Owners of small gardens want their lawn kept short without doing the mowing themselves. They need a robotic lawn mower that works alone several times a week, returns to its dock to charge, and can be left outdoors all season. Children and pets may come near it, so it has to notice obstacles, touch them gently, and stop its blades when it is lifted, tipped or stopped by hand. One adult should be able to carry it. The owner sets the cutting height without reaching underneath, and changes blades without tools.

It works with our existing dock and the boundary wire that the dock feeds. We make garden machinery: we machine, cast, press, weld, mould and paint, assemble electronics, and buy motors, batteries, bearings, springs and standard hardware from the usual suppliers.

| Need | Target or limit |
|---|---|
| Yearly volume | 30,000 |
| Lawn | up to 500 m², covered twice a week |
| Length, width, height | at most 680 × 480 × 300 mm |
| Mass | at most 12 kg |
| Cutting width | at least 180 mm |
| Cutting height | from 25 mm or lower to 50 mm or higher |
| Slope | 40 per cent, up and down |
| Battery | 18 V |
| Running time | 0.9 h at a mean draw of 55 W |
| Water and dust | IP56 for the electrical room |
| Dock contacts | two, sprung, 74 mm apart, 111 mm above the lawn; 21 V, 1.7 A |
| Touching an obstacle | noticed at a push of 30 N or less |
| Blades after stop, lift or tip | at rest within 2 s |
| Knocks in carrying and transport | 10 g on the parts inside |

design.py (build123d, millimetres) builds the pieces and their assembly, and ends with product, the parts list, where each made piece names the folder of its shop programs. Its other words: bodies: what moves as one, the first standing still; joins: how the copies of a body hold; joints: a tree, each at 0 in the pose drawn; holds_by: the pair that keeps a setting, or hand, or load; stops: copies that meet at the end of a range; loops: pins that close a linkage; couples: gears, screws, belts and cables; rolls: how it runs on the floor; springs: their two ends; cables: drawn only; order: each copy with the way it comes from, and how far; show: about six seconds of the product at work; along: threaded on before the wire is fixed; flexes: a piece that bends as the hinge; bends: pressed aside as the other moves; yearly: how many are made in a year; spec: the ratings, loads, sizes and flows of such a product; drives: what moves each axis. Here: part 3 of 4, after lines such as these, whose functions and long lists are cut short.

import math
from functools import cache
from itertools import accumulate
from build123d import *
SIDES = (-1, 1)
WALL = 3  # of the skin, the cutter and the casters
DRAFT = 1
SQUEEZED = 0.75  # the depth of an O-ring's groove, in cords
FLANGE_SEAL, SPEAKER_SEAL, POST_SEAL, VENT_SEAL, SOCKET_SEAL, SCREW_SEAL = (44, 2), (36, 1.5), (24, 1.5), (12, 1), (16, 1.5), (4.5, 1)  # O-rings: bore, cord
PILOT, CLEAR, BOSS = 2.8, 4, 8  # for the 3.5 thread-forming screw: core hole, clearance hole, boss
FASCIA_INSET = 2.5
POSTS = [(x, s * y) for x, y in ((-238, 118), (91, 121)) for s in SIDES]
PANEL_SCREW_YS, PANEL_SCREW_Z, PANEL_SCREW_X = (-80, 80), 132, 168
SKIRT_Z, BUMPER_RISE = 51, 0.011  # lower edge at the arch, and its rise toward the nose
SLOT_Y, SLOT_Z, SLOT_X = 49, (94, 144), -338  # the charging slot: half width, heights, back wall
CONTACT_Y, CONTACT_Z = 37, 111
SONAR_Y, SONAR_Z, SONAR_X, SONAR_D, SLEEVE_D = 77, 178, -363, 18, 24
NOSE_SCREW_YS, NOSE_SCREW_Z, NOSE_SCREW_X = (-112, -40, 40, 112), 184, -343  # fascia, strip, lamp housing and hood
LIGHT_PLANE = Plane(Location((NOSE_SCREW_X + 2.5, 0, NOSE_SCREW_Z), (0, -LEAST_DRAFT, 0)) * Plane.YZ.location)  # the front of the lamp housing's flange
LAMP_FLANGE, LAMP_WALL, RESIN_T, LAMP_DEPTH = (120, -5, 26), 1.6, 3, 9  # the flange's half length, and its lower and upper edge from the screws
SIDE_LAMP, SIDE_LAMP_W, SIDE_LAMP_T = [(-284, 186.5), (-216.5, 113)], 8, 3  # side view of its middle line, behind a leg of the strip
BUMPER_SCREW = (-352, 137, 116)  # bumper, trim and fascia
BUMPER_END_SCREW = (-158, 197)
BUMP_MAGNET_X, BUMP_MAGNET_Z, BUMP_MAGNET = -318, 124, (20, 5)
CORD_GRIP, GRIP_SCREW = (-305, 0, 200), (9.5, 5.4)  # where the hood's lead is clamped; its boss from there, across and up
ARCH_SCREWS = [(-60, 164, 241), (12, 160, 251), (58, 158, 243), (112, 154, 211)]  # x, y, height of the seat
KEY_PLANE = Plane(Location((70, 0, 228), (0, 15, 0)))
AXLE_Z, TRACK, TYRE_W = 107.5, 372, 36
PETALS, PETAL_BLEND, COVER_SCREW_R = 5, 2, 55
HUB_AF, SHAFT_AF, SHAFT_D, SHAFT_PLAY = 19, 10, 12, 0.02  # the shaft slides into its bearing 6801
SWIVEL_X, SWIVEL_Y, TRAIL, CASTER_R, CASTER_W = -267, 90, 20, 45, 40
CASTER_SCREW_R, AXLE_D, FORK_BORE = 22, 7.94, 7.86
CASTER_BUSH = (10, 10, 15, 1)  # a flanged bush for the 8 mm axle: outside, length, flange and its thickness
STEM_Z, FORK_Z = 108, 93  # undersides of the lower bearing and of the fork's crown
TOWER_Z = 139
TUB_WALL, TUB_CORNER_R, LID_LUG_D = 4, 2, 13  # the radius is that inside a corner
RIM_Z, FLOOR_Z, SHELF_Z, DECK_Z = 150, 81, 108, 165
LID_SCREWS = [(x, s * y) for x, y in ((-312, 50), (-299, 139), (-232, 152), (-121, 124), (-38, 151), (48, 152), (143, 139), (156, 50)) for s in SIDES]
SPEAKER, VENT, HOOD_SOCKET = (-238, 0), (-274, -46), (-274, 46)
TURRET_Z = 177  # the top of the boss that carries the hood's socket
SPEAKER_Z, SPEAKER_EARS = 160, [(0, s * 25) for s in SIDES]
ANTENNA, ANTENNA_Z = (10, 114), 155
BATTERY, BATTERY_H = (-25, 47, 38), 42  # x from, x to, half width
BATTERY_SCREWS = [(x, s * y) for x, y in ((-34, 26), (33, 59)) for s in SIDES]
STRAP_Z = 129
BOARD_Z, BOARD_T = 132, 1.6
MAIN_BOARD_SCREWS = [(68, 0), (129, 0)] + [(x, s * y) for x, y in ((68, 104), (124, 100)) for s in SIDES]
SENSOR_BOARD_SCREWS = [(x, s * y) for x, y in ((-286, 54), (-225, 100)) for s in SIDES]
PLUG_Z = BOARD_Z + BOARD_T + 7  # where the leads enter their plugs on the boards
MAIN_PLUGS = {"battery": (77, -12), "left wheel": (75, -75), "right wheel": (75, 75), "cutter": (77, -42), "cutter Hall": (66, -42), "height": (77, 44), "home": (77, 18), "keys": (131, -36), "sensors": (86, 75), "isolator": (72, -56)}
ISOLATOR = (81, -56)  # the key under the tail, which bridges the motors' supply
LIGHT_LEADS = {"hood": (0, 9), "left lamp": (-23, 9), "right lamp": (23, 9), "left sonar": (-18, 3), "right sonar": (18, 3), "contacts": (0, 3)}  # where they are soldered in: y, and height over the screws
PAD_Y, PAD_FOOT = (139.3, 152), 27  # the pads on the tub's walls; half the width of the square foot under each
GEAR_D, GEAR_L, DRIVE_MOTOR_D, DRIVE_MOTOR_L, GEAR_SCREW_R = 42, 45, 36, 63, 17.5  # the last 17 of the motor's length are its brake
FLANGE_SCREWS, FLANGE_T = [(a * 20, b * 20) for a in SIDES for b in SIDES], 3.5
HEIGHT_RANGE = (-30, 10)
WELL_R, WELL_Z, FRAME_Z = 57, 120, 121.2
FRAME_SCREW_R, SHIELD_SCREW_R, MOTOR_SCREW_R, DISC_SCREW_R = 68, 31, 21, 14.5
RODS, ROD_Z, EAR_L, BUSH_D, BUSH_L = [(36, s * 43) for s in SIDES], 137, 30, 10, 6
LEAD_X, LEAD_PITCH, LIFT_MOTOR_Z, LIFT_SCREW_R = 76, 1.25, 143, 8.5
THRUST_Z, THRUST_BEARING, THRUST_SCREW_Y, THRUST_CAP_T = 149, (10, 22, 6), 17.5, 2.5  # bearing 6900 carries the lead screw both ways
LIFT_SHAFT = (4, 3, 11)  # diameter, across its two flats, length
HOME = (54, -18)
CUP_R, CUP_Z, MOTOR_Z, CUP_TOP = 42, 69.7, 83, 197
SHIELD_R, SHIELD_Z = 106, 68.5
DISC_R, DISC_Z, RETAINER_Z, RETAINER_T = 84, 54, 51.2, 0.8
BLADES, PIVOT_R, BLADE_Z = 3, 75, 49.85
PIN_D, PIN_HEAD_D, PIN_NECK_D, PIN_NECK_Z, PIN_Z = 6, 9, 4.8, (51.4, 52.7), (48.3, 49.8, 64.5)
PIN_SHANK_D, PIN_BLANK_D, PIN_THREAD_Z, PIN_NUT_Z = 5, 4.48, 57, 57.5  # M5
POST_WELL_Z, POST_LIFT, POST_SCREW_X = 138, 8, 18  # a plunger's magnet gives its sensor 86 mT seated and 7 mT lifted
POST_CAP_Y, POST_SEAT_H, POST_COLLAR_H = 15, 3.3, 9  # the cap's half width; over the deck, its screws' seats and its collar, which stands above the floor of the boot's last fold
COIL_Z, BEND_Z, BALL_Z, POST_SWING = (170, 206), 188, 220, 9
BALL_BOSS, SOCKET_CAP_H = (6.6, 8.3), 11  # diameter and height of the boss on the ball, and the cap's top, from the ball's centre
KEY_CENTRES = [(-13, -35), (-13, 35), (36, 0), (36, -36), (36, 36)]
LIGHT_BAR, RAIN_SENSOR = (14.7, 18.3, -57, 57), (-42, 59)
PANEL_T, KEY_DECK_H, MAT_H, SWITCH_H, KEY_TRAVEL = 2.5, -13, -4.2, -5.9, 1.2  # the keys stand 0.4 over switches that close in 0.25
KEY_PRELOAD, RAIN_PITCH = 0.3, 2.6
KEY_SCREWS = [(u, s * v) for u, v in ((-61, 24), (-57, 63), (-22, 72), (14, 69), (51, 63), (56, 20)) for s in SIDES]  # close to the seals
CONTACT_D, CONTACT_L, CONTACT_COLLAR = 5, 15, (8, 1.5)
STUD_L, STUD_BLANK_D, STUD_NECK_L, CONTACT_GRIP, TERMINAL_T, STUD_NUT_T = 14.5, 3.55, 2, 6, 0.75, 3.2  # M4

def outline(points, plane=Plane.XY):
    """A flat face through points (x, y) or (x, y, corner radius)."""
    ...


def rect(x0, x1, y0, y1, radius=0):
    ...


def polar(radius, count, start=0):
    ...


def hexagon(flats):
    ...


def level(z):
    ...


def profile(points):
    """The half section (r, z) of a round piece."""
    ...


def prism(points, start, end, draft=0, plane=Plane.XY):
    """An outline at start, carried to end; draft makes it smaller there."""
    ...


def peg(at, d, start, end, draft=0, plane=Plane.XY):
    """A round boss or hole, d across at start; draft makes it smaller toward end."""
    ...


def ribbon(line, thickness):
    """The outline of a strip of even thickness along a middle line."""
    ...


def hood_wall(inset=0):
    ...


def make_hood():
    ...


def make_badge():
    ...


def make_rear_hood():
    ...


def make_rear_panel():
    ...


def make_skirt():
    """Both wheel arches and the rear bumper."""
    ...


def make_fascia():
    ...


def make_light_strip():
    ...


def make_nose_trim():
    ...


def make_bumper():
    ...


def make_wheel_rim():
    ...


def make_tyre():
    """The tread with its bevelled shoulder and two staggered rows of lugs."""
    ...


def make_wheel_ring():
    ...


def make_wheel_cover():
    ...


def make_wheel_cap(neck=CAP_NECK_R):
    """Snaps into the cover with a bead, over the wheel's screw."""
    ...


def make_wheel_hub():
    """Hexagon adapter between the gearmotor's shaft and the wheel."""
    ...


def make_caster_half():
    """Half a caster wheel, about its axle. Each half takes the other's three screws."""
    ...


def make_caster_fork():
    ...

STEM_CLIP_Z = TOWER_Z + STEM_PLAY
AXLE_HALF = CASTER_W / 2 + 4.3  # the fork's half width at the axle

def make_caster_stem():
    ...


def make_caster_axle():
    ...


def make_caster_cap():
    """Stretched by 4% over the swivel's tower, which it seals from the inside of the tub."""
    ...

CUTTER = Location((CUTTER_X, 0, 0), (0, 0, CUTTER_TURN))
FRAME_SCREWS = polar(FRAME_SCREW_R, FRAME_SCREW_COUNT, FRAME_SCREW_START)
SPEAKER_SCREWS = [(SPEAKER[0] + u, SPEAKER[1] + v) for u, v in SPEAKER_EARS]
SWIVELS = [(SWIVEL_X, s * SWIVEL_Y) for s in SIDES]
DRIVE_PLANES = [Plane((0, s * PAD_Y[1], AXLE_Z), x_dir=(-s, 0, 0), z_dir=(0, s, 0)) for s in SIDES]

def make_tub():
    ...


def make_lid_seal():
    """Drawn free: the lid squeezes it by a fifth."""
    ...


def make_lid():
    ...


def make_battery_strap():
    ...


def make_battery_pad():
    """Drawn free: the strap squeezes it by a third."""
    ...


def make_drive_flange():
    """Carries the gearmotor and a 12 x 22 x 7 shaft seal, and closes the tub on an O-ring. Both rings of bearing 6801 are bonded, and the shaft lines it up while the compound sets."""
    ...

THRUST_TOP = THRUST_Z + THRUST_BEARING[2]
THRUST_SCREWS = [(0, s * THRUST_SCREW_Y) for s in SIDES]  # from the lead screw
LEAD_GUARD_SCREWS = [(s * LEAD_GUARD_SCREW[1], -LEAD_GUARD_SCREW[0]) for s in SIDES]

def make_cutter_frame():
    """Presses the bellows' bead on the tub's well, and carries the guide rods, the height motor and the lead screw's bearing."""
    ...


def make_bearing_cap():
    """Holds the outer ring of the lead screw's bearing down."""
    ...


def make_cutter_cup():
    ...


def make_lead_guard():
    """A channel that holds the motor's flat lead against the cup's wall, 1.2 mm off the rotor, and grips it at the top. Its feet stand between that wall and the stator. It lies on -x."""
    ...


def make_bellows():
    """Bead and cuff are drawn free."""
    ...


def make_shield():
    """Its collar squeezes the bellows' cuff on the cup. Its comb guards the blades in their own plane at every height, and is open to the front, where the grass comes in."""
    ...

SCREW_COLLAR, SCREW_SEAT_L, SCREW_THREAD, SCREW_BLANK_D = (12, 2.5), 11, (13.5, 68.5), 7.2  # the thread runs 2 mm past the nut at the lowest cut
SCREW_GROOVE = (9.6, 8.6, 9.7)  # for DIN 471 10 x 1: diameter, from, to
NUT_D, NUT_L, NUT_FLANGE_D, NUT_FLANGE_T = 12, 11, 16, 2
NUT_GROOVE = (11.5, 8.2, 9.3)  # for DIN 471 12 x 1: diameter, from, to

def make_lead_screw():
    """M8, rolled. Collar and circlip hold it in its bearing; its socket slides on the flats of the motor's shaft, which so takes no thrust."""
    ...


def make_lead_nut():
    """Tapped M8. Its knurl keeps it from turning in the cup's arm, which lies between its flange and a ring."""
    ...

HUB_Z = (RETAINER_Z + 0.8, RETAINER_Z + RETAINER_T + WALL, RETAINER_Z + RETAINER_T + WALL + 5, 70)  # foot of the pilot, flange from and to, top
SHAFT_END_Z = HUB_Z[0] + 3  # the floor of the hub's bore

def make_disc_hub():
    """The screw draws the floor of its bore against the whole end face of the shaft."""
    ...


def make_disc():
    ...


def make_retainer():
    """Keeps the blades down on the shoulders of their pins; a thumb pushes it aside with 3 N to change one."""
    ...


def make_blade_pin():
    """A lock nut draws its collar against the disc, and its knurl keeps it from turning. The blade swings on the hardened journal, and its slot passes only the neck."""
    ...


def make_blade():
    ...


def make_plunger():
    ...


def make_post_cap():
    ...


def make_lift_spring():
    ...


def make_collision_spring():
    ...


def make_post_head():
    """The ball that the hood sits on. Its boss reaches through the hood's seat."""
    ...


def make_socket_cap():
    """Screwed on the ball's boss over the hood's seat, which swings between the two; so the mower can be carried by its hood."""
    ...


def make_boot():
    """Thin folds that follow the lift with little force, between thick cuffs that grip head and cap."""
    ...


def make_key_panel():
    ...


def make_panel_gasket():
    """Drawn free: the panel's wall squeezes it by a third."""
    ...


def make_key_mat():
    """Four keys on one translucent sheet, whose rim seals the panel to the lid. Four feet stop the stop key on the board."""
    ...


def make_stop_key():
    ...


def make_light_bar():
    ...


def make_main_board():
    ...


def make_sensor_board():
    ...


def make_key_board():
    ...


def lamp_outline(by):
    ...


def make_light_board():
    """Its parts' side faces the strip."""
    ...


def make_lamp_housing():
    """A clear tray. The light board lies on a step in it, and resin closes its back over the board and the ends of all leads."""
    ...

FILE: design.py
def contact_blank():
    r, (collar, thick), stud = CONTACT_D / 2, CONTACT_COLLAR, STUD_BLANK_D / 2
    return [(0, -STUD_L), (stud, -STUD_L), (stud, 0), (collar / 2, 0), (collar / 2, thick), (r, thick), (r, CONTACT_L - 2), (r - 1, CONTACT_L), (0, CONTACT_L)]


def make_contact():
    with BuildPart() as contact:
        revolve(profile(contact_blank()), Axis.Z)
        add(peg((0, 0), 4, -STUD_NECK_L, -STUD_L))  # M4, rolled
    return contact.part


def make_sonar_sleeve():
    """Keeps the fascia from ringing with the sensor."""
    with BuildPart() as sleeve:
        revolve(profile([(SONAR_D / 2 - 0.35, 0), (SLEEVE_D / 2 + 0.45, 0), (SLEEVE_D / 2 + 0.3, 11, 0.8), (SONAR_D / 2 - 0.35, 11, 0.8)]), Axis.Z)
    return sleeve.part


# ---------------------------------------------------------------- bought parts


def round_part(points):
    with BuildPart() as part:
        revolve(profile(points), Axis.Z)
    return part.part


def ring(bore, outside, length):
    return round_part(rect(bore / 2, outside / 2, 0, length))


def pan_screw(d, length, head, height, point):
    with BuildPart() as screw:
        revolve(profile([(0, -length), (d / 2 - point / 2, -length), (d / 2, point - length), (d / 2, 0), (head / 2, 0), (head / 2, height * 0.55), (head * 0.33, height), (0, height)]), Axis.Z)
        with BuildSketch(level(height)):
            Rectangle(d, d / 4)
            Rectangle(d / 4, d)
        extrude(amount=-height * 0.6, mode=Mode.SUBTRACT)
    return screw.part


@cache
def make_tapping_screw(d=3.5, length=13):
    return pan_screw(d, length, round(1.9 * d, 1), round(0.83 * d, 1), 0.8 * d)


def make_cap_screw(d, length):
    head, key = {2.5: (4.5, 2), 4: (7, 3), 6: (10, 5)}[d]
    with BuildPart() as screw:
        add([peg((0, 0), d, 0, -length), peg((0, 0), head, 0, d)])
        add(prism(hexagon(key), d * 0.45, d), mode=Mode.SUBTRACT)
    return screw.part


def make_button_screw(length):
    """ISO 7380 M4."""
    with BuildPart() as screw:
        revolve(profile([(0, -length), (2, -length), (2, 0), (3.8, 0), (3.8, 0.35), (3, 1.6, 2), (1.55, 2.2), (0, 2.2)]), Axis.Z)
        add(prism(hexagon(2.5), 0.9, 2.2), mode=Mode.SUBTRACT)
    return screw.part


def make_guide_rod():
    """ISO 7379 shoulder screw 8 x 70, M6."""
    length = CUP_TOP + HEIGHT_RANGE[1] - ROD_Z
    with BuildPart() as rod:
        add([peg((0, 0), 6, 0, -11), peg((0, 0), 7.96, 0, length), peg((0, 0), 13, length, length + 5.5)])
        add(prism(hexagon(4), length + 2, length + 5.5), mode=Mode.SUBTRACT)
    return rod.part


def make_clip():
    with BuildPart() as clip:
        add(ring(7, 14, 0.9))
        add(prism([(0, -2.9), (8, -3.4), (8, 3.4), (0, 2.9)], 0, 1), mode=Mode.SUBTRACT)
    return clip.part


def make_o_ring(bore, cord):
    with BuildPart() as o_ring:
        Torus((bore + cord) / 2, cord / 2)
    return o_ring.part


def make_shaft_seal(d):
    return round_part([(d / 2, 5), (d / 2 + 1.5, 1), (d / 2 + 1.5, 0), (11, 0), (11, 7), (9.8, 7), (9.8, 1.5), (d / 2 + 2.5, 1.5), (d / 2 + 2, 6), (d / 2, 6)])


def make_drive_motor():
    """Brushless motor with its driver and a brake behind it, on a three-stage planetary gear."""
    back = -GEAR_L - DRIVE_MOTOR_L
    with BuildPart() as motor:
        add([peg((0, 0), GEAR_D, 0, -GEAR_L), peg((0, 0), DRIVE_MOTOR_D, -GEAR_L, back)])
        add([peg((0, 0), SHAFT_D + 0.06, 0, -18), peg((0, 0), 17, 0, -0.5)] + [peg(at, 4, 0, -8) for at in polar(GEAR_SCREW_R, 4)], mode=Mode.SUBTRACT)
    return motor.part


def make_drive_shaft():
    shoulder = TRACK / 2 + 2 - TYRE_W / 2 - PAD_Y[1]
    with BuildPart() as shaft:
        add([peg((0, 0), SHAFT_D - SHAFT_PLAY, -17.95, shoulder), prism(hexagon(SHAFT_AF), shoulder, shoulder + 18.5)])
        add(peg((0, 0), 6, shoulder + 18.5, shoulder + 1), mode=Mode.SUBTRACT)
    return shaft.part


def make_cutter_stator():
    with BuildPart() as stator:
        add([peg((0, 0), 68, 0, 8), peg((0, 0), 59, 8, 24), prism(rect(-38.3, -30, -4, 4), 1, 8)])
        add([peg((0, 0), 8.06, 0, 24)] + [peg(at, 4, 0, 5) for at in polar(MOTOR_SCREW_R, 4)], mode=Mode.SUBTRACT)
    return stator.part


def make_cutter_rotor():
    end, flat = SHAFT_END_Z - MOTOR_Z, HUB_Z[3] + 1 - MOTOR_Z
    with BuildPart() as rotor:
        revolve(profile([(0, end), (4, end), (4, 24.05), (6, 24.05), (6, 25), (30, 25), (30, 9), (34, 9), (34, 27.5, 1.5), (0, 27.5)]), Axis.Z)
        add([prism(rect(3, 6, -6, 6), end, flat), peg((0, 0), 4, end, end + 12)], mode=Mode.SUBTRACT)
    return rotor.part


def make_height_motor():
    with BuildPart() as motor:
        add([peg((0, 0), 22, 0, -21.7), peg((0, 0), 21.8, -21.7, -56), peg((0, 0), 12, 0, 2)])
        add([peg((0, 0), 4.06, 2, -8)] + [peg(at, 2.5, 0, -4) for at in polar(LIFT_SCREW_R, 4, 45)], mode=Mode.SUBTRACT)
    return motor.part


def make_height_shaft():
    d, flats, length = LIFT_SHAFT
    with BuildPart() as shaft:
        add(peg((0, 0), d - 0.02, -7.95, length))
        add([prism(rect(s * flats / 2, s * d, -d, d), 2.5, length) for s in SIDES], mode=Mode.SUBTRACT)
    return shaft.part


def make_battery():
    x0, x1, half = BATTERY
    with BuildPart() as pack:
        extrude(outline(rect(x0, x1, -half, half, 6)), amount=BATTERY_H)
        fillet(edges().group_by(Axis.Z)[-1], 3)
    return pack.part


def make_hood_socket():
    """M12 A panel socket, fitted from behind; its flange bears at z = 0."""
    return round_part([(0, -13), (3.4, -13), (3.4, -9), (8, -9), (8, -3), (10.5, -3), (10.5, 0), (8, 0), (8, 9.6), (7.6, 10), (6, 10), (6, 1), (4.2, 1), (4.2, 9.5), (0, 9.5)])


PLUG_BEND, PLUG_ARM = 26, 29


def make_hood_plug():
    """M12 A cable plug, angled toward +x."""
    with BuildPart() as plug:
        revolve(profile([(4.35, 0), (6, 0), (6, 9.5), (10, 9.5), (10, 14), (9.5, 14), (9.5, PLUG_BEND + 9.5, 3), (0, PLUG_BEND + 9.5), (0, 9), (4.35, 9)]), Axis.Z)
        add(peg((0, PLUG_BEND), 16, 0, PLUG_ARM, 0, Plane.YZ))
    return plug.part


def make_isolator_key():
    """M12 L plug without a cable; two of its pins are bridged."""
    return round_part([(4.35, 0), (6, 0), (6, 9.5), (10, 9.5), (10, 30, 2), (0, 30), (0, 9), (4.35, 9)])


def make_resin():
    with BuildPart() as resin:
        extrude(outline(lamp_outline(0)), amount=RESIN_T, taper=DRAFT)
    return resin.part


def make_side_lamp(side):
    """A sealed, flexible lamp strip, as it lies on the inside of the light strip's leg."""
    inset = FASCIA_INSET + WALL + 0.05
    with BuildPart() as lamp:
        add(prism(ribbon(SIDE_LAMP, SIDE_LAMP_W), -side * 150, -side * 220, plane=Plane.XZ) & hood_wall(inset))
        add(hood_wall(inset + SIDE_LAMP_T), mode=Mode.SUBTRACT)
    return lamp.part


def make_caster_bush():
    outside, length, flange, thick = CASTER_BUSH
    return round_part([(4.02, thick - length), (outside / 2 - 0.4, thick - length), (outside / 2, thick - length + 0.8), (outside / 2, 0), (flange / 2, 0), (flange / 2, thick), (4.02, thick)])


def make_nut(d, flats, height):
    with BuildPart() as nut:
        add(prism(hexagon(flats), 0, height))
        add(peg((0, 0), d, 0, height), mode=Mode.SUBTRACT)
    return nut.part


def make_lock_nut():
    """ISO 7040 M5."""
    with BuildPart() as nut:
        add([prism(hexagon(8), 0, 4.7), peg((0, 0), 7.5, 4.7, 6.2, 20)])
        add(peg((0, 0), 5, 0, 6.2), mode=Mode.SUBTRACT)
    return nut.part


def make_ring_terminal():
    with BuildPart() as terminal:
        add([peg((0, 0), 8, 0, TERMINAL_T), prism(rect(0, 7, -1.4, 1.4), 0, TERMINAL_T), peg((0, 1.65), 4.3, 6.5, 17, 0, Plane.YZ)])
        add([peg((0, 0), 4.3, 0, TERMINAL_T), peg((0, 1.65), 1.8, 8, 17, 0, Plane.YZ)], mode=Mode.SUBTRACT)
    return terminal.part


def make_cord_grip():
    across_by, top = GRIP_SCREW
    with BuildPart() as grip:
        add([peg((0, 0), 8.4, -4.5, 4.5, 0, Plane.YZ), prism(rect(-4.5, 4.5, -1, across_by + 4.5), top, top - 2.4)])
        add([peg((0, 0), 6, -5, 5, 0, Plane.YZ), peg((0, across_by), CLEAR, 0, top)], mode=Mode.SUBTRACT)
    return grip.part


def make_retaining_ring(d):
    """DIN 471, in a groove of diameter d."""
    with BuildPart() as clip:
        add([ring(d, d + 3.4, 1), prism(rect(d / 2 - 0.75, d / 2 + 3.25, -d / 3, d / 3, 1.5), 0, 1)])
        add([peg((0, 0), d, 0, 1), prism(rect(0, d, -0.8, 0.8), 0, 1)] + [peg((d / 2 + 1.5, s * d / 5), 1.5, 0, 1) for s in SIDES], mode=Mode.SUBTRACT)
    return clip.part


def make_antenna():
    with BuildPart() as antenna:
        extrude(outline(rect(-22, 28, -5, 5, 1)), amount=-1)
        add(peg((0, 0), CLEAR, 0, -1), mode=Mode.SUBTRACT)
    return antenna.part


def make_bearing(bore, outside, width, outer):
    """One ring of a sealed ball bearing."""
    race = round(bore + 0.32 * (outside - bore), 1)
    return ring(race + 0.1, outside, width) if outer else ring(bore, race, width)


def make_disc_magnet(d, thickness):
    return round_part(rect(0, d / 2, 0, thickness))


def make_home_switch():
    return round_part([(0, 0), (3, 0), (3, 32, 0.5), (0, 32)])


def make_sonar():
    return round_part([(0, 0), (SONAR_D / 2, 0), (SONAR_D / 2, 14, 0.8), (0, 14)])


def make_speaker():
    with BuildPart() as speaker:
        add(round_part([(0, -5.5), (9, -5.5), (9, -3.5), (18, -1.8), (20, -1.8), (20, 0), (17.5, 0), (6, -1.5), (0, -0.8)]))
        add([prism(rect(u - 4.5, u + 4.5, v - 6, v + 6, 3), 0, -1.8).cut(peg((u, v), CLEAR, 0, -1.8)) for u, v in SPEAKER_EARS])
    return speaker.part


def make_vent():
    return round_part([(0, -10), (6, -10), (6, 0), (8.5, 0), (8.5, 6, 1.5), (0, 6)])


def make_rain_sensor():
    """Its two sprung pins stand on pads of the key board."""
    board = KEY_DECK_H + BOARD_T
    with BuildPart() as sensor:
        add(round_part([(0, board + 2), (2, board + 2), (2.5, board + 3), (2.5, 0.4, 0.4), (0, 0.4)]))
        add([peg((s * RAIN_PITCH / 2, 0), 0.9, board, board + 2) for s in SIDES])
    return sensor.part


def make_insert():
    return round_part(rect(3, 3.5, -8, 0))


# ---------------------------------------------------------------- where the pieces stand


def pose(point, up=(0, 0, 1)):
    return Location(Plane(point, z_dir=up))


def spots(points, z, up=1):
    """Places on a level; up = -1 for a screw that goes in from below."""
    return [pose((*at, z), (0, 0, up)) for at in points]


def grooved(points, z, seal, up=1):
    """The middles of O-rings whose grooves open at z and lie above it, or with up = -1 below."""
    return spots(points, z + up * SQUEEZED * seal[1] / 2)


def around(frames, places):
    return [frame * place for frame in frames for place in places]


WHEELS = [Location(Plane((0, s * TRACK / 2, AXLE_Z), x_dir=(-s, 0, 0), z_dir=(0, s, 0))) for s in SIDES]
CLOCK = Rot(0, 0, 54)  # of rim, hub and shaft, with one recess of the cover upright
DRIVES = [plane.location for plane in DRIVE_PLANES]
FORKS = spots(SWIVELS, 0)
AXLES = [Location((SWIVEL_X + TRAIL, s * SWIVEL_Y, CASTER_R), (-90 * s, 0, 0)) for s in SIDES]
HALVES = around(AXLES, [Rot(0, 0, 0), Rot(180, 0, 0)])
SWIVEL_BEARINGS = around(FORKS, [Pos(0, 0, STEM_Z), Pos(0, 0, TOWER_Z - 7)])
PIVOTS = [CUTTER * Rot(0, 0, 360 * k / BLADES) * Pos(PIVOT_R, 0, 0) for k in range(BLADES)]
LEAD = CUTTER * Pos(LEAD_X, 0, 0)
LEAD_Z = THRUST_Z - SCREW_COLLAR[1]
MOTOR_LEAD = CUTTER * Rot(0, 0, 90)  # of the stator and its lead's guard
SOCKET = Pos(*HOOD_SOCKET, TURRET_Z - TUB_WALL)
ISOLATOR_SOCKET = pose((*ISOLATOR, SHELF_Z + TUB_WALL), (0, 0, -1))
POST_FEET = spots(POSTS, 0)
KEYS = KEY_PLANE.location
CONTACTS = [Location(Plane((SLOT_X, s * CONTACT_Y, CONTACT_Z), x_dir=(0, 0, 1), z_dir=(-1, 0, 0))) for s in SIDES]
TERMINALS = around(CONTACTS, [Pos(0, 0, -CONTACT_GRIP - STUD_NUT_T) * Rot(180, 0, 0)])
SONARS = [pose((SONAR_X + 14, s * SONAR_Y, SONAR_Z), (-1, 0, 0)) for s in SIDES]
LIGHTS = LIGHT_PLANE.location * Pos(0, 0, LAMP_WALL) * Rot(0, 180, 0)

if __name__ == "__main__":
    screw, short_screw, clip = make_tapping_screw(), make_tapping_screw(3.5, 9.5), make_clip()
    copies = lambda places, piece: [place * piece for place in places]
    assembly = Compound(children=[
        Location() * make_tub(),  # Tub-1
        Location() * make_lid_seal(),  # Lid seal-1
        Location() * make_lid(),  # Lid-1
        *copies(spots(LID_SCREWS, RIM_Z + TUB_WALL), make_tapping_screw(4.2, 16)),  # Lid screw
        *copies(grooved([SPEAKER], SPEAKER_Z, SPEAKER_SEAL), make_o_ring(*SPEAKER_SEAL)),  # Speaker seal
        Pos(*SPEAKER, SPEAKER_Z) * make_speaker(),  # Speaker-1
        *copies(spots(SPEAKER_SCREWS, SPEAKER_Z - 1.8, -1), short_screw),  # Speaker screw
        Pos(*ANTENNA, ANTENNA_Z) * make_antenna(),  # Antenna-1
        pose((*ANTENNA, ANTENNA_Z - 1), (0, 0, -1)) * short_screw,  # Antenna screw-1
        *copies(grooved([VENT], DECK_Z, VENT_SEAL, -1), make_o_ring(*VENT_SEAL)),  # Gland seal
        Pos(*VENT, DECK_Z) * make_vent(),  # Vent-1
        Pos(*VENT, DECK_Z - TUB_WALL - 6) * make_nut(12, 18, 6),  # Gland nut-1
        *copies(around([SOCKET, ISOLATOR_SOCKET], grooved([(0, 0)], 0, SOCKET_SEAL)), make_o_ring(*SOCKET_SEAL)),  # Socket seal
        SOCKET * make_hood_socket(),  # Hood socket-1
        *copies([Pos(*HOOD_SOCKET, TURRET_Z), ISOLATOR_SOCKET * Pos(0, 0, TUB_WALL)], make_nut(16, 19, 3)),  # Socket nut
        SOCKET * Pos(0, 0, 1) * make_hood_plug(),  # Hood plug-1
        ISOLATOR_SOCKET * make_hood_socket(),  # Isolator socket-1
        ISOLATOR_SOCKET * Pos(0, 0, 1) * make_isolator_key(),  # Isolator key-1
        Pos(0, 0, FLOOR_Z + TUB_WALL) * make_battery(),  # Battery-1
        Pos(0, 0, FLOOR_Z + TUB_WALL + BATTERY_H) * make_battery_pad(),  # Battery pad-1
        Location() * make_battery_strap(),  # Battery strap-1
        *copies(spots(BATTERY_SCREWS, STRAP_Z + 2.5), screw),  # Strap screw
        Pos(0, 0, BOARD_Z) * make_main_board(),  # Main board-1
        Pos(0, 0, BOARD_Z) * make_sensor_board(),  # Sensor board-1
        *copies(spots(MAIN_BOARD_SCREWS + SENSOR_BOARD_SCREWS, BOARD_Z + BOARD_T), screw),  # Board screw
        KEYS * make_key_panel(),  # Key panel-1
        KEYS * Pos(0, 0, KEY_DECK_H) * make_panel_gasket(),  # Panel gasket-1
        KEYS * make_key_mat(),  # Key mat-1
        KEYS * make_stop_key(),  # Stop key-1
        KEYS * make_light_bar(),  # Light bar-1
        KEYS * Pos(*RAIN_SENSOR, 0) * make_rain_sensor(),  # Rain sensor-1
        KEYS * Pos(0, 0, KEY_DECK_H) * make_key_board(),  # Key board-1
        *copies(around([KEYS], spots(KEY_SCREWS, KEY_DECK_H - TUB_WALL, -1)), screw),  # Key screw
        *copies(DRIVES, make_drive_motor()),  # Wheel motor
        *copies(around(DRIVES, [CLOCK]), make_drive_shaft()),  # Wheel shaft
        *copies(DRIVES, make_drive_flange()),  # Motor flange
        *copies(DRIVES, make_bearing(12, 21, 5, True)),  # Wheel bearing outer
        *copies(DRIVES, make_bearing(12, 21, 5, False)),  # Wheel bearing inner
        *copies(around(DRIVES, [Pos(0, 0, 7)]), make_shaft_seal(SHAFT_D)),  # Wheel seal
        *copies(around(DRIVES, grooved([(0, 0)], 0, FLANGE_SEAL)), make_o_ring(*FLANGE_SEAL)),  # Flange seal
        *copies(around(DRIVES, spots(polar(GEAR_SCREW_R, 4), FLANGE_T)), make_cap_screw(4, 10)),  # Gear screw
        *copies(around(DRIVES, grooved(polar(GEAR_SCREW_R, 4), 0, SCREW_SEAL)) + around([CUTTER], grooved(polar(MOTOR_SCREW_R, 4), MOTOR_Z, SCREW_SEAL, -1)), make_o_ring(*SCREW_SEAL)),  # Screw seal
        *copies(around(DRIVES, spots(FLANGE_SCREWS, FLANGE_T)), screw),  # Flange screw
        *copies(around(WHEELS, [CLOCK]), make_wheel_hub()),  # Wheel hub
        *copies(around(WHEELS, [CLOCK]), make_wheel_rim()),  # Wheel rim
        *copies(WHEELS, make_tyre()),  # Tyre
        *copies(WHEELS, make_wheel_ring()),  # Wheel ring
        *copies(WHEELS, make_wheel_cover()),  # Wheel cover
        *copies(around(WHEELS, around([CLOCK], spots(polar(COVER_SCREW_R, PETALS), 3, -1))), screw),  # Cover screw
        *copies(around(WHEELS, [Pos(0, 0, 6)]), ring(6.4, 18, 1.6)),  # Wheel washer
        *copies(around(WHEELS, [Pos(0, 0, 7.6)]), make_cap_screw(6, 20)),  # Wheel screw
        *copies(WHEELS, make_wheel_cap()),  # Wheel cap
        *copies(SWIVEL_BEARINGS, make_bearing(8, 22, 7, True)),  # Swivel bearing outer
        *copies(SWIVEL_BEARINGS, make_bearing(8, 22, 7, False)),  # Swivel bearing inner
        *copies(FORKS, make_caster_stem()),  # Caster stem
        *copies(spots(SWIVELS, STEM_CLIP_Z), clip),  # Stem clip
        *copies(spots(SWIVELS, TOWER_Z), make_caster_cap()),  # Tower cap
        *copies(FORKS, make_caster_fork()),  # Caster fork
        *copies(AXLES, make_caster_axle()),  # Caster axle
        *copies(around(AXLES, [Pos(0, 0, -AXLE_HALF - 0.92)]), clip),  # Axle clip
        *copies(HALVES, make_caster_half()),  # Caster wheel half
        *copies(around(HALVES, [Pos(0, 0, CASTER_W / 2 - CASTER_BUSH[3])]), make_caster_bush()),  # Caster bush
        *copies(around(HALVES, spots(polar(CASTER_SCREW_R, 3, 90), 3)), screw),  # Caster screw
        CUTTER * make_cutter_frame(),  # Cutter frame-1
        *copies(around([CUTTER], spots(FRAME_SCREWS, FRAME_Z + WALL)), screw),  # Frame screw
        *copies(around([CUTTER], spots(RODS, ROD_Z)), make_insert()),  # Rod insert
        *copies(around([CUTTER], spots(RODS, ROD_Z)), make_guide_rod()),  # Guide rod
        CUTTER * Pos(*HOME, FRAME_Z + WALL + 2) * make_home_switch(),  # Home switch-1
        LEAD * Pos(0, 0, LIFT_MOTOR_Z) * make_height_motor(),  # Height motor-1
        LEAD * Pos(0, 0, LIFT_MOTOR_Z) * make_height_shaft(),  # Height shaft-1
        *copies(around([LEAD], spots(polar(LIFT_SCREW_R, 4, 45), LIFT_MOTOR_Z + WALL)), make_cap_screw(2.5, 6)),  # Height motor screw

        LEAD * Pos(0, 0, LEAD_Z) * make_lead_screw(),  # Lead screw-1
        LEAD * Pos(0, 0, THRUST_Z) * make_bearing(*THRUST_BEARING, True),  # Screw bearing outer-1
        LEAD * Pos(0, 0, THRUST_Z) * make_bearing(*THRUST_BEARING, False),  # Screw bearing inner-1
        LEAD * Pos(0, 0, LEAD_Z + SCREW_GROOVE[1]) * make_retaining_ring(SCREW_GROOVE[0]),  # Screw circlip-1
        LEAD * Pos(0, 0, THRUST_TOP) * make_bearing_cap(),  # Bearing cap-1
        *copies(around([LEAD], spots(THRUST_SCREWS, THRUST_TOP + THRUST_CAP_T)), screw),  # Bearing screw
        LEAD * Pos(0, 0, CUP_TOP - WALL) * make_lead_nut(),  # Lead nut-1
        LEAD * Pos(0, 0, CUP_TOP - WALL + NUT_GROOVE[1]) * make_retaining_ring(NUT_GROOVE[0]),  # Nut circlip-1
        CUTTER * make_cutter_cup(),  # Motor cup-1
        *copies([CUTTER * Pos(*RODS[0], z) for z in (CUP_TOP - EAR_L, CUP_TOP - BUSH_L)], ring(8.03, BUSH_D, BUSH_L)),  # Guide bush
        CUTTER * Pos(*HOME, CUP_TOP - WALL - 4) * make_disc_magnet(6, 3),  # Home magnet-1
        CUTTER * Pos(0, 0, MOTOR_Z - 11) * make_shaft_seal(8),  # Cutter seal-1
        MOTOR_LEAD * Pos(0, 0, MOTOR_Z) * make_cutter_stator(),  # Cutter stator-1
        MOTOR_LEAD * make_lead_guard(),  # Lead guard-1
        *copies(around([CUTTER], spots(LEAD_GUARD_SCREWS, CUP_TOP + 2.5)), short_screw),  # Guard screw
        CUTTER * Pos(0, 0, MOTOR_Z) * make_cutter_rotor(),  # Cutter rotor-1
        *copies(around([CUTTER], spots(polar(MOTOR_SCREW_R, 4), MOTOR_Z - 4, -1)), make_cap_screw(4, 8)),  # Cutter motor screw
        CUTTER * make_bellows(),  # Bellows-1
        CUTTER * make_shield(),  # Blade shield-1
        *copies(around([CUTTER], spots(polar(SHIELD_SCREW_R, 4, 45), SHIELD_Z - 2.5, -1)), screw),  # Shield screw
        CUTTER * make_disc_hub(),  # Disc hub-1
        CUTTER * Pos(0, 0, HUB_Z[0] - 1) * ring(4.3, 12, 1),  # Hub washer-1
        CUTTER * pose((0, 0, HUB_Z[0] - 1), (0, 0, -1)) * make_button_screw(12),  # Hub screw-1
        CUTTER * make_disc(),  # Blade disc-1
        CUTTER * Pos(0, 0, RETAINER_Z) * make_retainer(),  # Blade retainer-1
        *copies(around([CUTTER], spots(polar(DISC_SCREW_R, BLADES), RETAINER_Z, -1)), make_button_screw(8)),  # Disc screw
        *copies(PIVOTS, make_blade_pin()),  # Blade pin
        *copies(around(PIVOTS, [Pos(0, 0, PIN_NUT_Z)]), make_lock_nut()),  # Pin nut
        *copies(around(PIVOTS, [Pos(0, 0, BLADE_Z)]), make_blade()),  # Blade
        *copies(POST_FEET, make_plunger()),  # Plunger
        *copies(spots(POSTS, POST_WELL_Z), make_disc_magnet(6, 3)),  # Lift magnet
        *copies(spots(POSTS, POST_WELL_Z + 3), make_lift_spring()),  # Lift spring
        *copies(grooved(POSTS, DECK_Z, POST_SEAL, -1), make_o_ring(*POST_SEAL)),  # Post seal
        *copies(POST_FEET, make_post_cap()),  # Post cap
        *copies(around(POST_FEET, spots([(s * POST_SCREW_X, 0) for s in SIDES], DECK_Z + POST_SEAT_H)), screw),  # Post screw
        *copies(spots(POSTS, COIL_Z[0]), make_collision_spring()),  # Collision spring
        *copies(POST_FEET, make_post_head()),  # Post head
        *copies(spots(POSTS, BALL_Z), make_socket_cap()),  # Socket cap
        *copies(POST_FEET, make_boot()),  # Post boot
        Location() * make_hood(),  # Hood-1
        Pos(*CORD_GRIP) * make_cord_grip(),  # Cord grip-1
        Pos(*CORD_GRIP) * pose((0, GRIP_SCREW[0], GRIP_SCREW[1] - 2.4), (0, 0, -1)) * short_screw,  # Grip screw-1
        Location() * make_badge(),  # Badge-1
        Location() * make_rear_hood(),  # Rear hood-1
        *copies(spots(POSTS, BALL_Z + SOCKET_CAP_H), screw),  # Stud screw
        Location() * make_skirt(),  # Skirt-1
        *copies([pose((x, s * y, z - 2.5), (0, 0, -1)) for x, y, z in ARCH_SCREWS for s in SIDES], short_screw),  # Arch screw
        Location() * make_rear_panel(),  # Rear panel-1
        *copies([pose((PANEL_SCREW_X - 2.5, y, PANEL_SCREW_Z), (-1, 0, 0)) for y in PANEL_SCREW_YS], short_screw),  # Panel screw
        Location() * make_fascia(),  # Fascia-1
        *copies(around(SONARS, [Pos(0, 0, 2)]), make_sonar_sleeve()),  # Sonar sleeve
        *copies(SONARS, make_sonar()),  # Sonar
        Location() * make_light_strip(),  # Light strip-1
        Location() * make_side_lamp(-1),  # Left lamp-1
        Location() * make_side_lamp(1),  # Right lamp-1
        LIGHTS * make_lamp_housing(),  # Lamp housing-1
        LIGHTS * Pos(0, 0, RESIN_T) * make_light_board(),  # Light board-1
        LIGHTS * make_resin(),  # Potting resin-1
        *copies([pose((NOSE_SCREW_X + 6.1, y, NOSE_SCREW_Z), (1, 0, 0)) for y in NOSE_SCREW_YS], screw),  # Nose screw
        Location() * make_nose_trim(),  # Nose trim-1
        Location() * make_bumper(),  # Bumper-1
        *copies([pose((BUMPER_SCREW[0] + 5, s * BUMPER_SCREW[1], BUMPER_SCREW[2]), (1, 0, 0)) for s in SIDES], screw),  # Bumper screw
        *copies(spots([(BUMPER_END_SCREW[0], s * BUMPER_END_SCREW[1]) for s in SIDES], SKIRT_Z, -1), screw),  # Bumper end screw
        *copies(CONTACTS, make_contact()),  # Charging contact
        *copies(TERMINALS, make_ring_terminal()),  # Ring terminal
        *copies([eye * Pos(0, 0, z) for z in (-STUD_NUT_T, TERMINAL_T) for eye in TERMINALS], make_nut(4, 7, STUD_NUT_T)),  # Contact nut
        pose((BUMP_MAGNET_X, 0, BUMP_MAGNET_Z), (1, 0, 0)) * ring(CLEAR, *BUMP_MAGNET),  # Bump magnet-1
        pose((BUMP_MAGNET_X + BUMP_MAGNET[1], 0, BUMP_MAGNET_Z), (1, 0, 0)) * screw,  # Magnet screw-1
    ])


# ---------------------------------------------------------------- the product

GREY, BLACK, ORANGE = "#596066 plastic", "#2b2b2b plastic", "#f37a1f plastic"
POLES = ("red rubber", "black rubber")
UP, DOWN, FORWARD, BACK = [0, 0, 1], [0, 0, -1], [-1, 0, 0], [1, 0, 0]
KEY_UP = [round(v, 4) for v in KEY_PLANE.z_dir]
FLANKS = {1: ("left", -1), 2: ("right", 1)}
FOUR, THREE = range(1, len(POSTS) + 1), range(1, BLADES + 1)
WHEEL_MOTOR = "brushless planetary gear motor 42 mm, 18 V, 169:1, 30 rpm, 3.5 N m, with Hall encoder, a driver with logic supply and brake input, and a spring-applied brake of 0.03 N m, 18 V, 2 W"
CUTTER_MOTOR = "brushless outer-rotor mower motor 68 mm, 18 V, 70 W, 3300 rpm, with Hall sensors"
SWIVEL_BEARING = "sealed ball bearing 608-2RS, 8 x 22 x 7"
SCREW_BEARING = "sealed ball bearing 6900-2RS, 10 x 22 x 6"
HEIGHT_MOTOR = "dc gear motor 22 x 56, 12 V, planetary 84:1, 100 rpm, 0.25 N m, with Hall encoder"
HOOD_SOCKET_NAME = "circular connector M12 A, 8 pins, panel, rear mount, 30 V, 2 A"


def made(folder, material, finish, **more):
    return {"folder": folder, "material": material, "finish": finish, **more}


def bought(name, material, finish, grams, **more):
    return {"bought": name, "material": material, "finish": finish, "grams": grams, **more}


def thread(male, d, pitch, start, end):
    return {"male": male, "d": d, "pitch": pitch, "from": [round(v, 3) for v in start], "to": [round(v, 3) for v in end]}


def tapped(d, pitch, points, start, end):
    return [thread(False, d, pitch, (*at, start), (*at, end)) for at in points]


def some(name, count, group=1):
    """The names of the group-th lot of count copies."""
    return [f"{name}-{k + 1}" for k in range((group - 1) * count, group * count)]


def each(names, k):
    return [f"{name}-{k}" for name in names]


def at(place, x=0, y=0, z=0):
    return [round(v, 2) for v in (place * Pos(x, y, z)).position]


def way(place, x=0, y=0, z=0):
    return [round(v, 4) for v in (place * Pos(x, y, z)).position - place.position]


def put(copies, side=None, travel=30, **more):
    return {"put": [copies] if isinstance(copies, str) else copies, **({"from": side, "travel": travel} if side else {}), **more}


def drive_unit(k):
    out = [0, FLANKS[k][1], 0]
    inward = [0, -out[1], 0]
    return [
        {"group": f"flange {k}", "steps": [put(f"Motor flange-{k}"), put(each(["Wheel bearing outer", "Wheel bearing inner"], k), inward), put(f"Wheel seal-{k}", out), put([f"Flange seal-{k}", *some("Screw seal", 4, k)], inward)]},
        {"group": f"drive {k}", "steps": [put(each(["Wheel motor", "Wheel shaft"], k)), put(f"@flange {k}", out, 45), put(some("Gear screw", 4, k), out)]},
        put(f"@drive {k}", out, 120), put(some("Flange screw", 4, k), out),
    ]


def wheel(k):
    out = [0, FLANKS[k][1], 0]
    return [
        {"group": f"wheel {k}", "steps": [put(f"Wheel rim-{k}"), put(f"Tyre-{k}", out, 40), put(f"Wheel ring-{k}", out), put(f"Wheel cover-{k}", out), put(some("Cover screw", PETALS, k), [0, -out[1], 0], 40)]},
        put(f"Wheel hub-{k}", out), put(f"@wheel {k}", out, 45), put(f"Wheel washer-{k}", out), put(f"Wheel screw-{k}", out, 40), put(f"Wheel cap-{k}", out),
    ]


def caster(k):
    """The lower bearing is pushed on the stem at the bench, and a slotted pad under its outer ring presses it into the tub. The wheel comes last, so that an anvil backs the stem for the upper bearing."""
    out = [0, FLANKS[k][1], 0]
    inward, (outer, inner), (low, high) = [0, -out[1], 0], some("Caster wheel half", 2, k), (2 * k - 1, 2 * k)
    rings = ["Swivel bearing outer", "Swivel bearing inner"]
    return [
        {"group": f"caster wheel {k}", "steps": [put(inner), put(outer, out), put(some("Caster screw", 3, low), out, 35), put(some("Caster screw", 3, high), inward, 35),
                                                 put(f"Caster bush-{low}", out), put(f"Caster bush-{high}", inward)]},
        {"group": f"caster {k}", "steps": [put(f"Caster stem-{k}"), put(f"Caster fork-{k}", DOWN), put(each(rings, low), UP, 45)]},
        put(f"@caster {k}", DOWN, 70), put(each(rings, high), UP), put(f"Stem clip-{k}", FORWARD, 14), put(f"Tower cap-{k}", UP),
        put(f"@caster wheel {k}", DOWN, 70), put(f"Caster axle-{k}", out, 60), put(f"Axle clip-{k}", FORWARD, 20),
    ]


def lead(d, *through, finish="black rubber"):
    return {"d": d, "finish": finish, "through": [[body, list(point), list(heading)] for body, point, heading in through]}


def on_main(name):
    return ("frame", (*MAIN_PLUGS[name], PLUG_Z), DOWN)


def cutter_strand(k, plug):
    """Four lie side by side in the cutter motor's flat lead: three phases, and the Hall sensors' cores in a sheath."""
    v = (k - 1.5) * 2.1
    channel = [("cutter", at(MOTOR_LEAD, -math.sqrt(r * r - v * v), -v, z), UP) for r, z in ((37.9, MOTOR_Z + 8), (39, CUP_TOP - 14), (39.5, CUP_TOP - 7), (39.4, CUP_TOP - 1))]
    return lead(2, *channel, ("cutter", at(MOTOR_LEAD, -48, -v, CUP_TOP + 8), way(MOTOR_LEAD, -1)), ("frame", (-52, v - 62, 172), [0.5, 0, -1]), ("frame", (-20, v - 55, 152), BACK), ("frame", (40, v - 41, 178), BACK), ("frame", (*plug, PLUG_Z), DOWN))


def on_lights(name, across_by=0, heading=FORWARD):
    y, h = LIGHT_LEADS[name]
    return ("hood", at(LIGHTS, -y - across_by, h), heading)


product = {
    "name": "Robotic lawn mower",
    "yearly": 30000,
    "pieces": {
        "Hood": made("hood", "ASA", GREY),
        "Rear hood": made("rear_hood", "ASA", GREY),
        "Badge": made("badge", "ASA", ORANGE),
        "Skirt": made("skirt", "PP", BLACK),
        "Rear panel": made("rear_panel", "PP", BLACK),
        "Fascia": made("fascia", "ASA", BLACK),
        "Light strip": made("light_strip", "PC", "#9df03c plastic"),
        "Nose trim": made("nose_trim", "ASA", "#474c52 plastic"),
        "Bumper": made("bumper", "PP", BLACK),
        "Charging contact": made("contact", "brass C260", "nickel", threads=[thread(True, 4, 0.7, (0, 0, -STUD_NECK_L), (0, 0, -STUD_L))]),
        "Sonar sleeve": made("sonar_sleeve", "silicone", "black rubber"),
        "Lamp housing": made("lamp_housing", "PC", "clear"),
        "Post head": made("post_head", "PA6-GF30", BLACK),
        "Socket cap": made("socket_cap", "PA6-GF30", BLACK),
        "Post boot": made("boot", "TPE", "black rubber"),
        "Post cap": made("post_cap", "acetal (POM)", BLACK),
        "Plunger": made("plunger", "PA6-GF30", "white plastic"),
        "Lift spring": made("lift_spring", "stainless steel 304", "stainless steel"),
        "Collision spring": made("collision_spring", "stainless steel 304", "stainless steel"),
        "Tub": made("tub", "PP-GF30", BLACK),
        "Lid": made("lid", "PP-GF30", BLACK),
        "Lid seal": made("lid_seal", "rubber EPDM", "black rubber"),
        "Battery strap": made("battery_strap", "PP-GF30", BLACK),
        "Battery pad": made("battery_pad", "foam", "black foam"),
        "Key panel": made("key_panel", "PC-ABS", BLACK),
        "Panel gasket": made("panel_gasket", "foam", "black foam"),
        "Key mat": made("key_mat", "silicone", "#55585c rubber"),
        "Stop key": made("stop_key", "ASA", "#d5281e plastic"),
        "Light bar": made("light_bar", "PC", "white plastic"),
        "Main board": made("main_board", "FR4", "green board"),
        "Sensor board": made("sensor_board", "FR4", "green board"),
        "Key board": made("key_board", "FR4", "green board"),
        "Light board": made("light_board", "FR4", "green board"),
        "Motor flange": made("drive_flange", "PA6-GF30", BLACK),
        "Wheel hub": made("wheel_hub", "sintered stainless steel", "stainless steel"),
        "Wheel rim": made("wheel_rim", "PP-GF30", BLACK),
        "Tyre": made("tyre", "TPE", "black rubber"),
        "Wheel ring": made("wheel_ring", "ASA", ORANGE),
        "Wheel cover": made("wheel_cover", "ASA", "#41444a plastic"),
        "Wheel cap": made("wheel_cap", "PP", "#41444a plastic"),
        "Caster fork": made("caster_fork", "PA6-GF30", BLACK),
        "Caster stem": made("caster_stem", "stainless steel 304", "stainless steel"),
        "Caster axle": made("caster_axle", "stainless steel 304", "stainless steel"),
        "Caster wheel half": made("caster_half", "PA6-GF30", BLACK),
        "Tower cap": made("caster_cap", "rubber EPDM", "black rubber"),
        "Cutter frame": made("cutter_frame", "PA6-GF30", BLACK),
        "Motor cup": made("cutter_cup", "PA6-GF30", BLACK),
        "Lead guard": made("lead_guard", "PA6-GF30", BLACK),
        "Bearing cap": made("bearing_cap", "PA6-GF30", BLACK),
        "Bellows": made("bellows", "TPE", "black rubber"),
        "Blade shield": made("shield", "PP-GF30", BLACK),
        "Lead screw": made("lead_screw", "stainless steel 304", "stainless steel", threads=[thread(True, 8, LEAD_PITCH, *[(0, 0, z) for z in SCREW_THREAD])]),
        "Lead nut": made("lead_nut", "brass C360", "brass", threads=tapped(8, LEAD_PITCH, [(0, 0)], -NUT_FLANGE_T, NUT_L)),
        "Disc hub": made("disc_hub", "sintered stainless steel", "stainless steel"),
        "Blade disc": made("disc", "PA6-GF30", BLACK),
        "Blade retainer": made("retainer", "stainless spring steel 301", "stainless steel", flexible=True),
        "Blade pin": made("blade_pin", "stainless steel 420", "stainless steel", threads=[thread(True, PIN_SHANK_D, 0.8, (0, 0, PIN_THREAD_Z), (0, 0, PIN_Z[2]))]),
        "Blade": made("blade", "stainless steel 420", "stainless steel"),
        "Wheel motor": bought(WHEEL_MOTOR, "steel", "zinc steel", 655, threads=tapped(4, 0.7, polar(GEAR_SCREW_R, 4), 0, -8)),
        "Wheel shaft": bought(WHEEL_MOTOR, "steel", "steel", 41, threads=tapped(6, 1, [(0, 0)], 36.5, 19)),
        "Cutter stator": bought(CUTTER_MOTOR, "aluminium", "aluminium", 210, threads=tapped(4, 0.7, polar(MOTOR_SCREW_R, 4), 0, 5)),
        "Cutter rotor": bought(CUTTER_MOTOR, "steel", "zinc steel", 120, threads=tapped(4, 0.7, [(0, 0)], SHAFT_END_Z - MOTOR_Z, SHAFT_END_Z + 12 - MOTOR_Z)),
        "Height motor": bought(HEIGHT_MOTOR, "steel", "zinc steel", 85, threads=tapped(2.5, 0.45, polar(LIFT_SCREW_R, 4, 45), 0, -4)),
        "Height shaft": bought(HEIGHT_MOTOR, "steel", "steel", 2),
        "Battery": bought("lithium-ion battery pack 5S1P 21700, 18 V, 4 Ah, 72 Wh, with protection board and thermistor", "PC-ABS", "#34383c plastic", 450),
        "Home switch": bought("cylindrical Hall proximity switch 6 x 32, 5 V", "plastic", "black plastic", 3),
        "Sonar": bought("sealed ultrasonic sensor 18 x 14, 58 kHz, 5 V, with driver", "aluminium", BLACK, 7),
        "Speaker": bought("waterproof speaker with a polyester cone, 40 mm, 8 ohm, 1 W", "steel", "zinc steel", 11),
        "Vent": bought("screw-in PTFE membrane vent M12 x 1.5", "PA6", "black plastic", 2.5, threads=[thread(True, 12, 1.5, (0, 0, 0), (0, 0, -10))]),
        "Antenna": bought("2.4 GHz board antenna 50 x 10, with coaxial lead and U.FL plug", "FR4", "black plastic", 1),
        "Cord grip": bought("screw-down cable clamp, P shape, for 6 mm", "PA6", "black plastic", 0.6),
        "Ring terminal": bought("insulated cable lug with an eye for an M4 stud, 1.5 mm2", "copper, tinned", "tin", 0.6),
        "Bump magnet": bought("neodymium ring magnet 20 x 4 x 5", "steel", "nickel", 11.3),
        "Hood socket": bought(HOOD_SOCKET_NAME, "brass, nickel plated", "nickel", 20, threads=[thread(True, 16, 1.5, (0, 0, 0), (0, 0, 10)), thread(False, 12, 1, (0, 0, 1), (0, 0, 10))]),
        "Socket nut": bought("lock nut M16 x 1.5, 19 across, 3 thick", "brass, nickel plated", "nickel", 2.8, threads=tapped(16, 1.5, [(0, 0)], 0, 3)),
        "Hood plug": bought("circular cable plug M12 A, 8 pins, angled, 30 V, 2 A, IP67", "PA66", "black plastic", 23, threads=[thread(True, 12, 1, (0, 0, 0), (0, 0, 8.5))]),
        "Isolator socket": bought("circular connector M12 L, female, panel, rear mount, 63 V, 16 A", "brass, nickel plated", "nickel", 20, threads=[thread(True, 16, 1.5, (0, 0, 0), (0, 0, 10)), thread(False, 12, 1, (0, 0, 1), (0, 0, 10))]),
        "Isolator key": bought("circular plug M12 L, male, closed, with two pins bridged, 63 V, 16 A, IP67", "PA66", ORANGE, 15, threads=[thread(True, 12, 1, (0, 0, 0), (0, 0, 8.5))]),
        **{f"{side} lamp": bought("flexible LED strip 100 x 8 x 3, green, 5 V, 0.5 W, cast in polyurethane, IP67, with leads", "TPU", "#9df03c plastic", 3) for side in ("Left", "Right")},
        "Potting resin": bought("two-part polyurethane potting resin", "polyurethane", "black rubber", 9),
        "Caster bush": bought("flanged plain bush 8 x 10 x 10, flange 15, plastic", "filled pa6 with solid lubricant", "dark grey plastic", 0.55),
        "Screw circlip": bought("retaining ring for a 10 mm shaft, 1 thick", "spring steel", "blackened steel", 0.4),
        "Swivel bearing outer": bought(SWIVEL_BEARING, "steel", "steel", 9),
        "Swivel bearing inner": bought(SWIVEL_BEARING, "steel", "steel", 3),
        "Screw bearing outer": bought(SCREW_BEARING, "steel", "steel", 6.5),
        "Screw bearing inner": bought(SCREW_BEARING, "steel", "steel", 2.5),
        "Rain sensor": bought("rain sensor button 5 x 12, two concentric stainless electrodes on sprung contact pins", "PC", "stainless steel", 0.5),
        "Nut circlip": bought("retaining ring for a 12 mm shaft, 1 thick", "spring steel", "blackened steel", 0.5),
        "Wheel seal": bought("rotary shaft seal 12 x 22 x 7, type A, nbr", "rubber NBR", "black rubber", 4),
        "Cutter seal": bought("rotary shaft seal 8 x 22 x 7, type A, nbr", "rubber NBR", "black rubber", 5),
        "Guide rod": bought("shoulder screw 8 x 70, M6, ISO 7379, 12.9", "steel", "blackened steel", 35, threads=[thread(True, 6, 1, (0, 0, 0), (0, 0, -11))]),
        "Guide bush": bought("wrapped plain bush 8 x 10 x 6, PTFE lined", "steel", "bronze", 1.3),
        "Wheel washer": bought("large or penny washer ISO7093 M6, 18 x 1.6, stainless", "stainless steel 304", "stainless steel", 2.8),
        "Hub washer": bought("large or penny washer ISO7093 M4, 12 x 1, stainless", "stainless steel 304", "stainless steel", 0.8),
        **{name: {"bought": size} for size, names in {
            "BEARING 6801": ["Wheel bearing outer", "Wheel bearing inner"],
            "ORING 44x2": ["Flange seal"],
            "ORING 36x1.5": ["Speaker seal"],
            "ORING 24x1.5": ["Post seal"],
            "ORING 4.5x1": ["Screw seal"],
            "ORING 12x1": ["Gland seal"],
            "INSERT M6x8": ["Rod insert"],
            "ORING 16x1.5": ["Socket seal"],
            "ISO4035 M12x1.5": ["Gland nut"],
            "MAGNET 6x3": ["Home magnet", "Lift magnet"],
            "TAPPING 4.2x16": ["Lid screw"],
            "TAPPING 3.5x9.5": [f"{use} screw" for use in ("Arch", "Panel", "Speaker", "Antenna", "Grip", "Guard")],
            "TAPPING 3.5x13": [f"{use} screw" for use in ("Strap", "Board", "Key", "Flange", "Cover", "Caster", "Frame", "Shield", "Post", "Stud", "Nose", "Bumper", "Bumper end", "Magnet", "Bearing")],
        }.items() for name in names},
        # Stainless. These screws turn or shake, and are bought with a locking patch on the thread, which their names leave out
        **{name: {"bought": size, "material": "stainless steel 304", "finish": "stainless steel"} for name, size in {
            "Wheel screw": "ISO4762 M6x20", "Gear screw": "ISO4762 M4x10", "Cutter motor screw": "ISO4762 M4x8", "Height motor screw": "ISO4762 M2.5x6", "Pin nut": "ISO7040 M5",
            "Disc screw": "ISO7380 M4x8", "Hub screw": "ISO7380 M4x12", "Contact nut": "ISO4032 M4", "Stem clip": "DIN6799 7", "Axle clip": "DIN6799 7",
        }.items()},
    },
    "bodies": {
        "frame": ["Tub-1"],
        **{f"{side} wheel": each(["Wheel shaft", "Wheel bearing inner", "Wheel hub", "Wheel rim", "Tyre", "Wheel ring", "Wheel cover", "Wheel washer", "Wheel screw", "Wheel cap"], k) + some("Cover screw", PETALS, k) for k, (side, _) in FLANKS.items()},
        **{f"{side} fork": each(["Caster fork", "Caster stem", "Stem clip", "Caster axle", "Axle clip"], k) + some("Swivel bearing inner", 2, k) for k, (side, _) in FLANKS.items()},
        **{f"{side} caster": some("Caster wheel half", 2, k) + some("Caster bush", 2, k) + some("Caster screw", 6, k) for k, (side, _) in FLANKS.items()},
        "lead screw": each(["Height shaft", "Lead screw", "Screw bearing inner", "Screw circlip"], 1),
        "cutter": each(["Motor cup", "Lead nut", "Nut circlip", "Home magnet", "Cutter seal", "Cutter stator", "Lead guard", "Blade shield"], 1) + some("Guide bush", 2) + some("Guard screw", 2) + some("Screw seal", 4, 3) + some("Cutter motor screw", 4) + some("Shield screw", 4),
        "disc": each(["Cutter rotor", "Disc hub", "Hub washer", "Hub screw", "Blade disc", "Blade retainer"], 1) + some("Disc screw", BLADES) + some("Blade pin", BLADES) + some("Pin nut", BLADES),
        **{f"blade {k}": [f"Blade-{k}"] for k in THREE},
        "stop key": ["Stop key-1"],
        "plungers": some("Plunger", 4) + some("Lift magnet", 4) + some("Collision spring", 4),
        **{f"post head {k}": each(["Post head", "Socket cap", "Stud screw"], k) for k in FOUR},
        "hood": each(["Hood", "Badge", "Rear hood", "Skirt", "Rear panel", "Fascia", "Light strip", "Left lamp", "Right lamp", "Lamp housing", "Light board", "Potting resin", "Nose trim", "Bumper", "Bump magnet", "Magnet screw", "Cord grip", "Grip screw"], 1)
        + [copy for name in ("Nose screw", "Contact nut") for copy in some(name, 4)] + some("Arch screw", 2 * len(ARCH_SCREWS))
        + [copy for name in ("Panel screw", "Sonar sleeve", "Sonar", "Bumper screw", "Bumper end screw", "Charging contact", "Ring terminal") for copy in some(name, 2)],
    },
    "joins": [
        ["Badge-1", "Hood-1", "glue"], ["Rain sensor-1", "Key panel-1", "glue"], ["Battery pad-1", "Battery-1", "glue"], ["Home switch-1", "Cutter frame-1", "glue"],
        ["Home magnet-1", "Motor cup-1", "glue"], ["Left lamp-1", "Light strip-1", "glue"], ["Right lamp-1", "Light strip-1", "glue"], ["Potting resin-1", "Lamp housing-1", "glue"],
        *[[copy, "Motor cup-1", "press"] for copy in some("Guide bush", 2)], *[[f"Caster bush-{k}", f"Caster wheel half-{k}", "press"] for k in FOUR],
        ["Screw bearing outer-1", "Cutter frame-1", "press"], ["Screw circlip-1", "Lead screw-1", "snap"],
        ["Lead nut-1", "Motor cup-1", "press"], ["Nut circlip-1", "Lead nut-1", "snap"], ["Cutter seal-1", "Motor cup-1", "press"],
        *[[f"Blade pin-{k}", "Blade disc-1", "press"] for k in THREE],
        *[[f"{a}-{k}", f"{b}-{k}", how] for k in FLANKS for a, b, how in (
            ("Tyre", "Wheel rim", "overmould"), ("Wheel cap", "Wheel cover", "snap"), ("Wheel bearing outer", "Motor flange", "glue"), ("Wheel seal", "Motor flange", "press"),
            ("Caster fork", "Caster stem", "overmould"), ("Stem clip", "Caster stem", "snap"), ("Axle clip", "Caster axle", "snap"), ("Caster axle", "Caster fork", "press"), ("Sonar", "Sonar sleeve", "press"))],
        *[[f"{a}-{k}", f"{b}-1", "press"] for k in FLANKS for a, b in (("Tower cap", "Tub"), ("Sonar sleeve", "Fascia"))],
        *[[f"Rod insert-{k}", "Cutter frame-1", "press"] for k in FLANKS],  # melted in
        *[[f"Swivel bearing outer-{k}", "Tub-1", "press"] for k in FOUR],
        *[[f"Wheel bearing inner-{k}", f"Wheel shaft-{k}", "glue"] for k in FLANKS],  # slid on with retaining compound, so that no press loads the gear
        # These inner rings are a push fit, size on size
        ["Screw bearing inner-1", "Lead screw-1", "press"],
        *[[f"Swivel bearing inner-{k}", f"Caster stem-{(k + 1) // 2}", "press"] for k in FOUR],
        *[[f"Lift magnet-{k}", f"Plunger-{k}", "glue"] for k in FOUR],
        *[[f"Collision spring-{k}", f"{end}-{k}", "press"] for k in FOUR for end in ("Plunger", "Post head")],  # screwed onto the threads, whose roots the coils grip
    ],
    "joints": [
        *[{"name": f"{side} wheel", "type": "hinge", "on": "frame", "moves": f"{side} wheel", "at": at(WHEELS[k - 1]), "axis": [0, 1, 0]} for k, (side, _) in FLANKS.items()],
        *[{"name": f"{side} swivel", "type": "hinge", "on": "frame", "moves": f"{side} fork", "at": at(FORKS[k - 1], z=STEM_Z), "axis": UP} for k, (side, _) in FLANKS.items()],
        *[{"name": f"{side} caster", "type": "hinge", "on": f"{side} fork", "moves": f"{side} caster", "at": at(AXLES[k - 1]), "axis": [0, 1, 0]} for k, (side, _) in FLANKS.items()],
        {"name": "height", "type": "slide", "on": "frame", "moves": "cutter", "at": at(CUTTER, *RODS[0], CUP_TOP - EAR_L / 2), "axis": UP, "range": list(HEIGHT_RANGE)},
        {"name": "lead screw", "type": "hinge", "on": "frame", "moves": "lead screw", "at": at(LEAD, z=LIFT_MOTOR_Z), "axis": UP},
        {"name": "disc", "type": "hinge", "on": "cutter", "moves": "disc", "at": at(CUTTER, z=MOTOR_Z), "axis": UP},
        *[{"name": f"blade {k}", "type": "hinge", "on": "disc", "moves": f"blade {k}", "at": at(PIVOTS[k - 1], z=BLADE_Z), "axis": UP} for k in THREE],
        {"name": "stop key", "type": "slide", "on": "frame", "moves": "stop key", "at": at(KEYS, *KEY_CENTRES[0]), "axis": KEY_UP, "range": [-KEY_TRAVEL, 0], "holds_by": ["Key mat-1", "Stop key-1"]},
        {"name": "hood lift", "type": "slide", "on": "frame", "moves": "plungers", "at": [*POSTS[0], DECK_Z], "axis": UP, "range": [0, POST_LIFT]},
        *[{"name": f"post {k}", "type": "hinge", "on": "plungers", "moves": f"post head {k}", "at": [*POSTS[k - 1], BEND_Z], "axis": [0, 1, 0], "range": [-POST_SWING, POST_SWING], "flexes": f"Collision spring-{k}"} for k in FOUR],
        {"name": "hood ball", "type": "hinge", "on": "post head 1", "moves": "hood", "at": [*POSTS[0], BALL_Z], "axis": [0, 1, 0], "range": [-POST_SWING, POST_SWING]},
    ],
    "loops": [{"between": [f"post head {k}", "hood"], "at": [*POSTS[k - 1], BALL_Z], "axis": [0, 1, 0], "type": "ball"} for k in FOUR[1:]],
    "stops": [
        {"joint": "height", "at": HEIGHT_RANGE[0], "between": ["Motor cup-1", "Cutter frame-1"]},
        {"joint": "height", "at": HEIGHT_RANGE[1], "between": ["Motor cup-1", "Guide rod-1"]},
        {"joint": "hood lift", "at": 0, "between": ["Plunger-1", "Lid-1"]},
        {"joint": "hood lift", "at": POST_LIFT, "between": ["Plunger-1", "Post cap-1"]},
        {"joint": "post 1", "at": POST_SWING, "between": ["Bumper-1", "Tub-1"]},
        {"joint": "stop key", "at": 0, "between": ["Stop key-1", "Key panel-1"]},
    ],
    "couples": [{"follows": "lead screw", "drive": "height", "ratio": -360 / LEAD_PITCH, "between": ["Lead screw-1", "Lead nut-1"]}],
    "bends": [["Key mat-1", "Stop key-1"]],
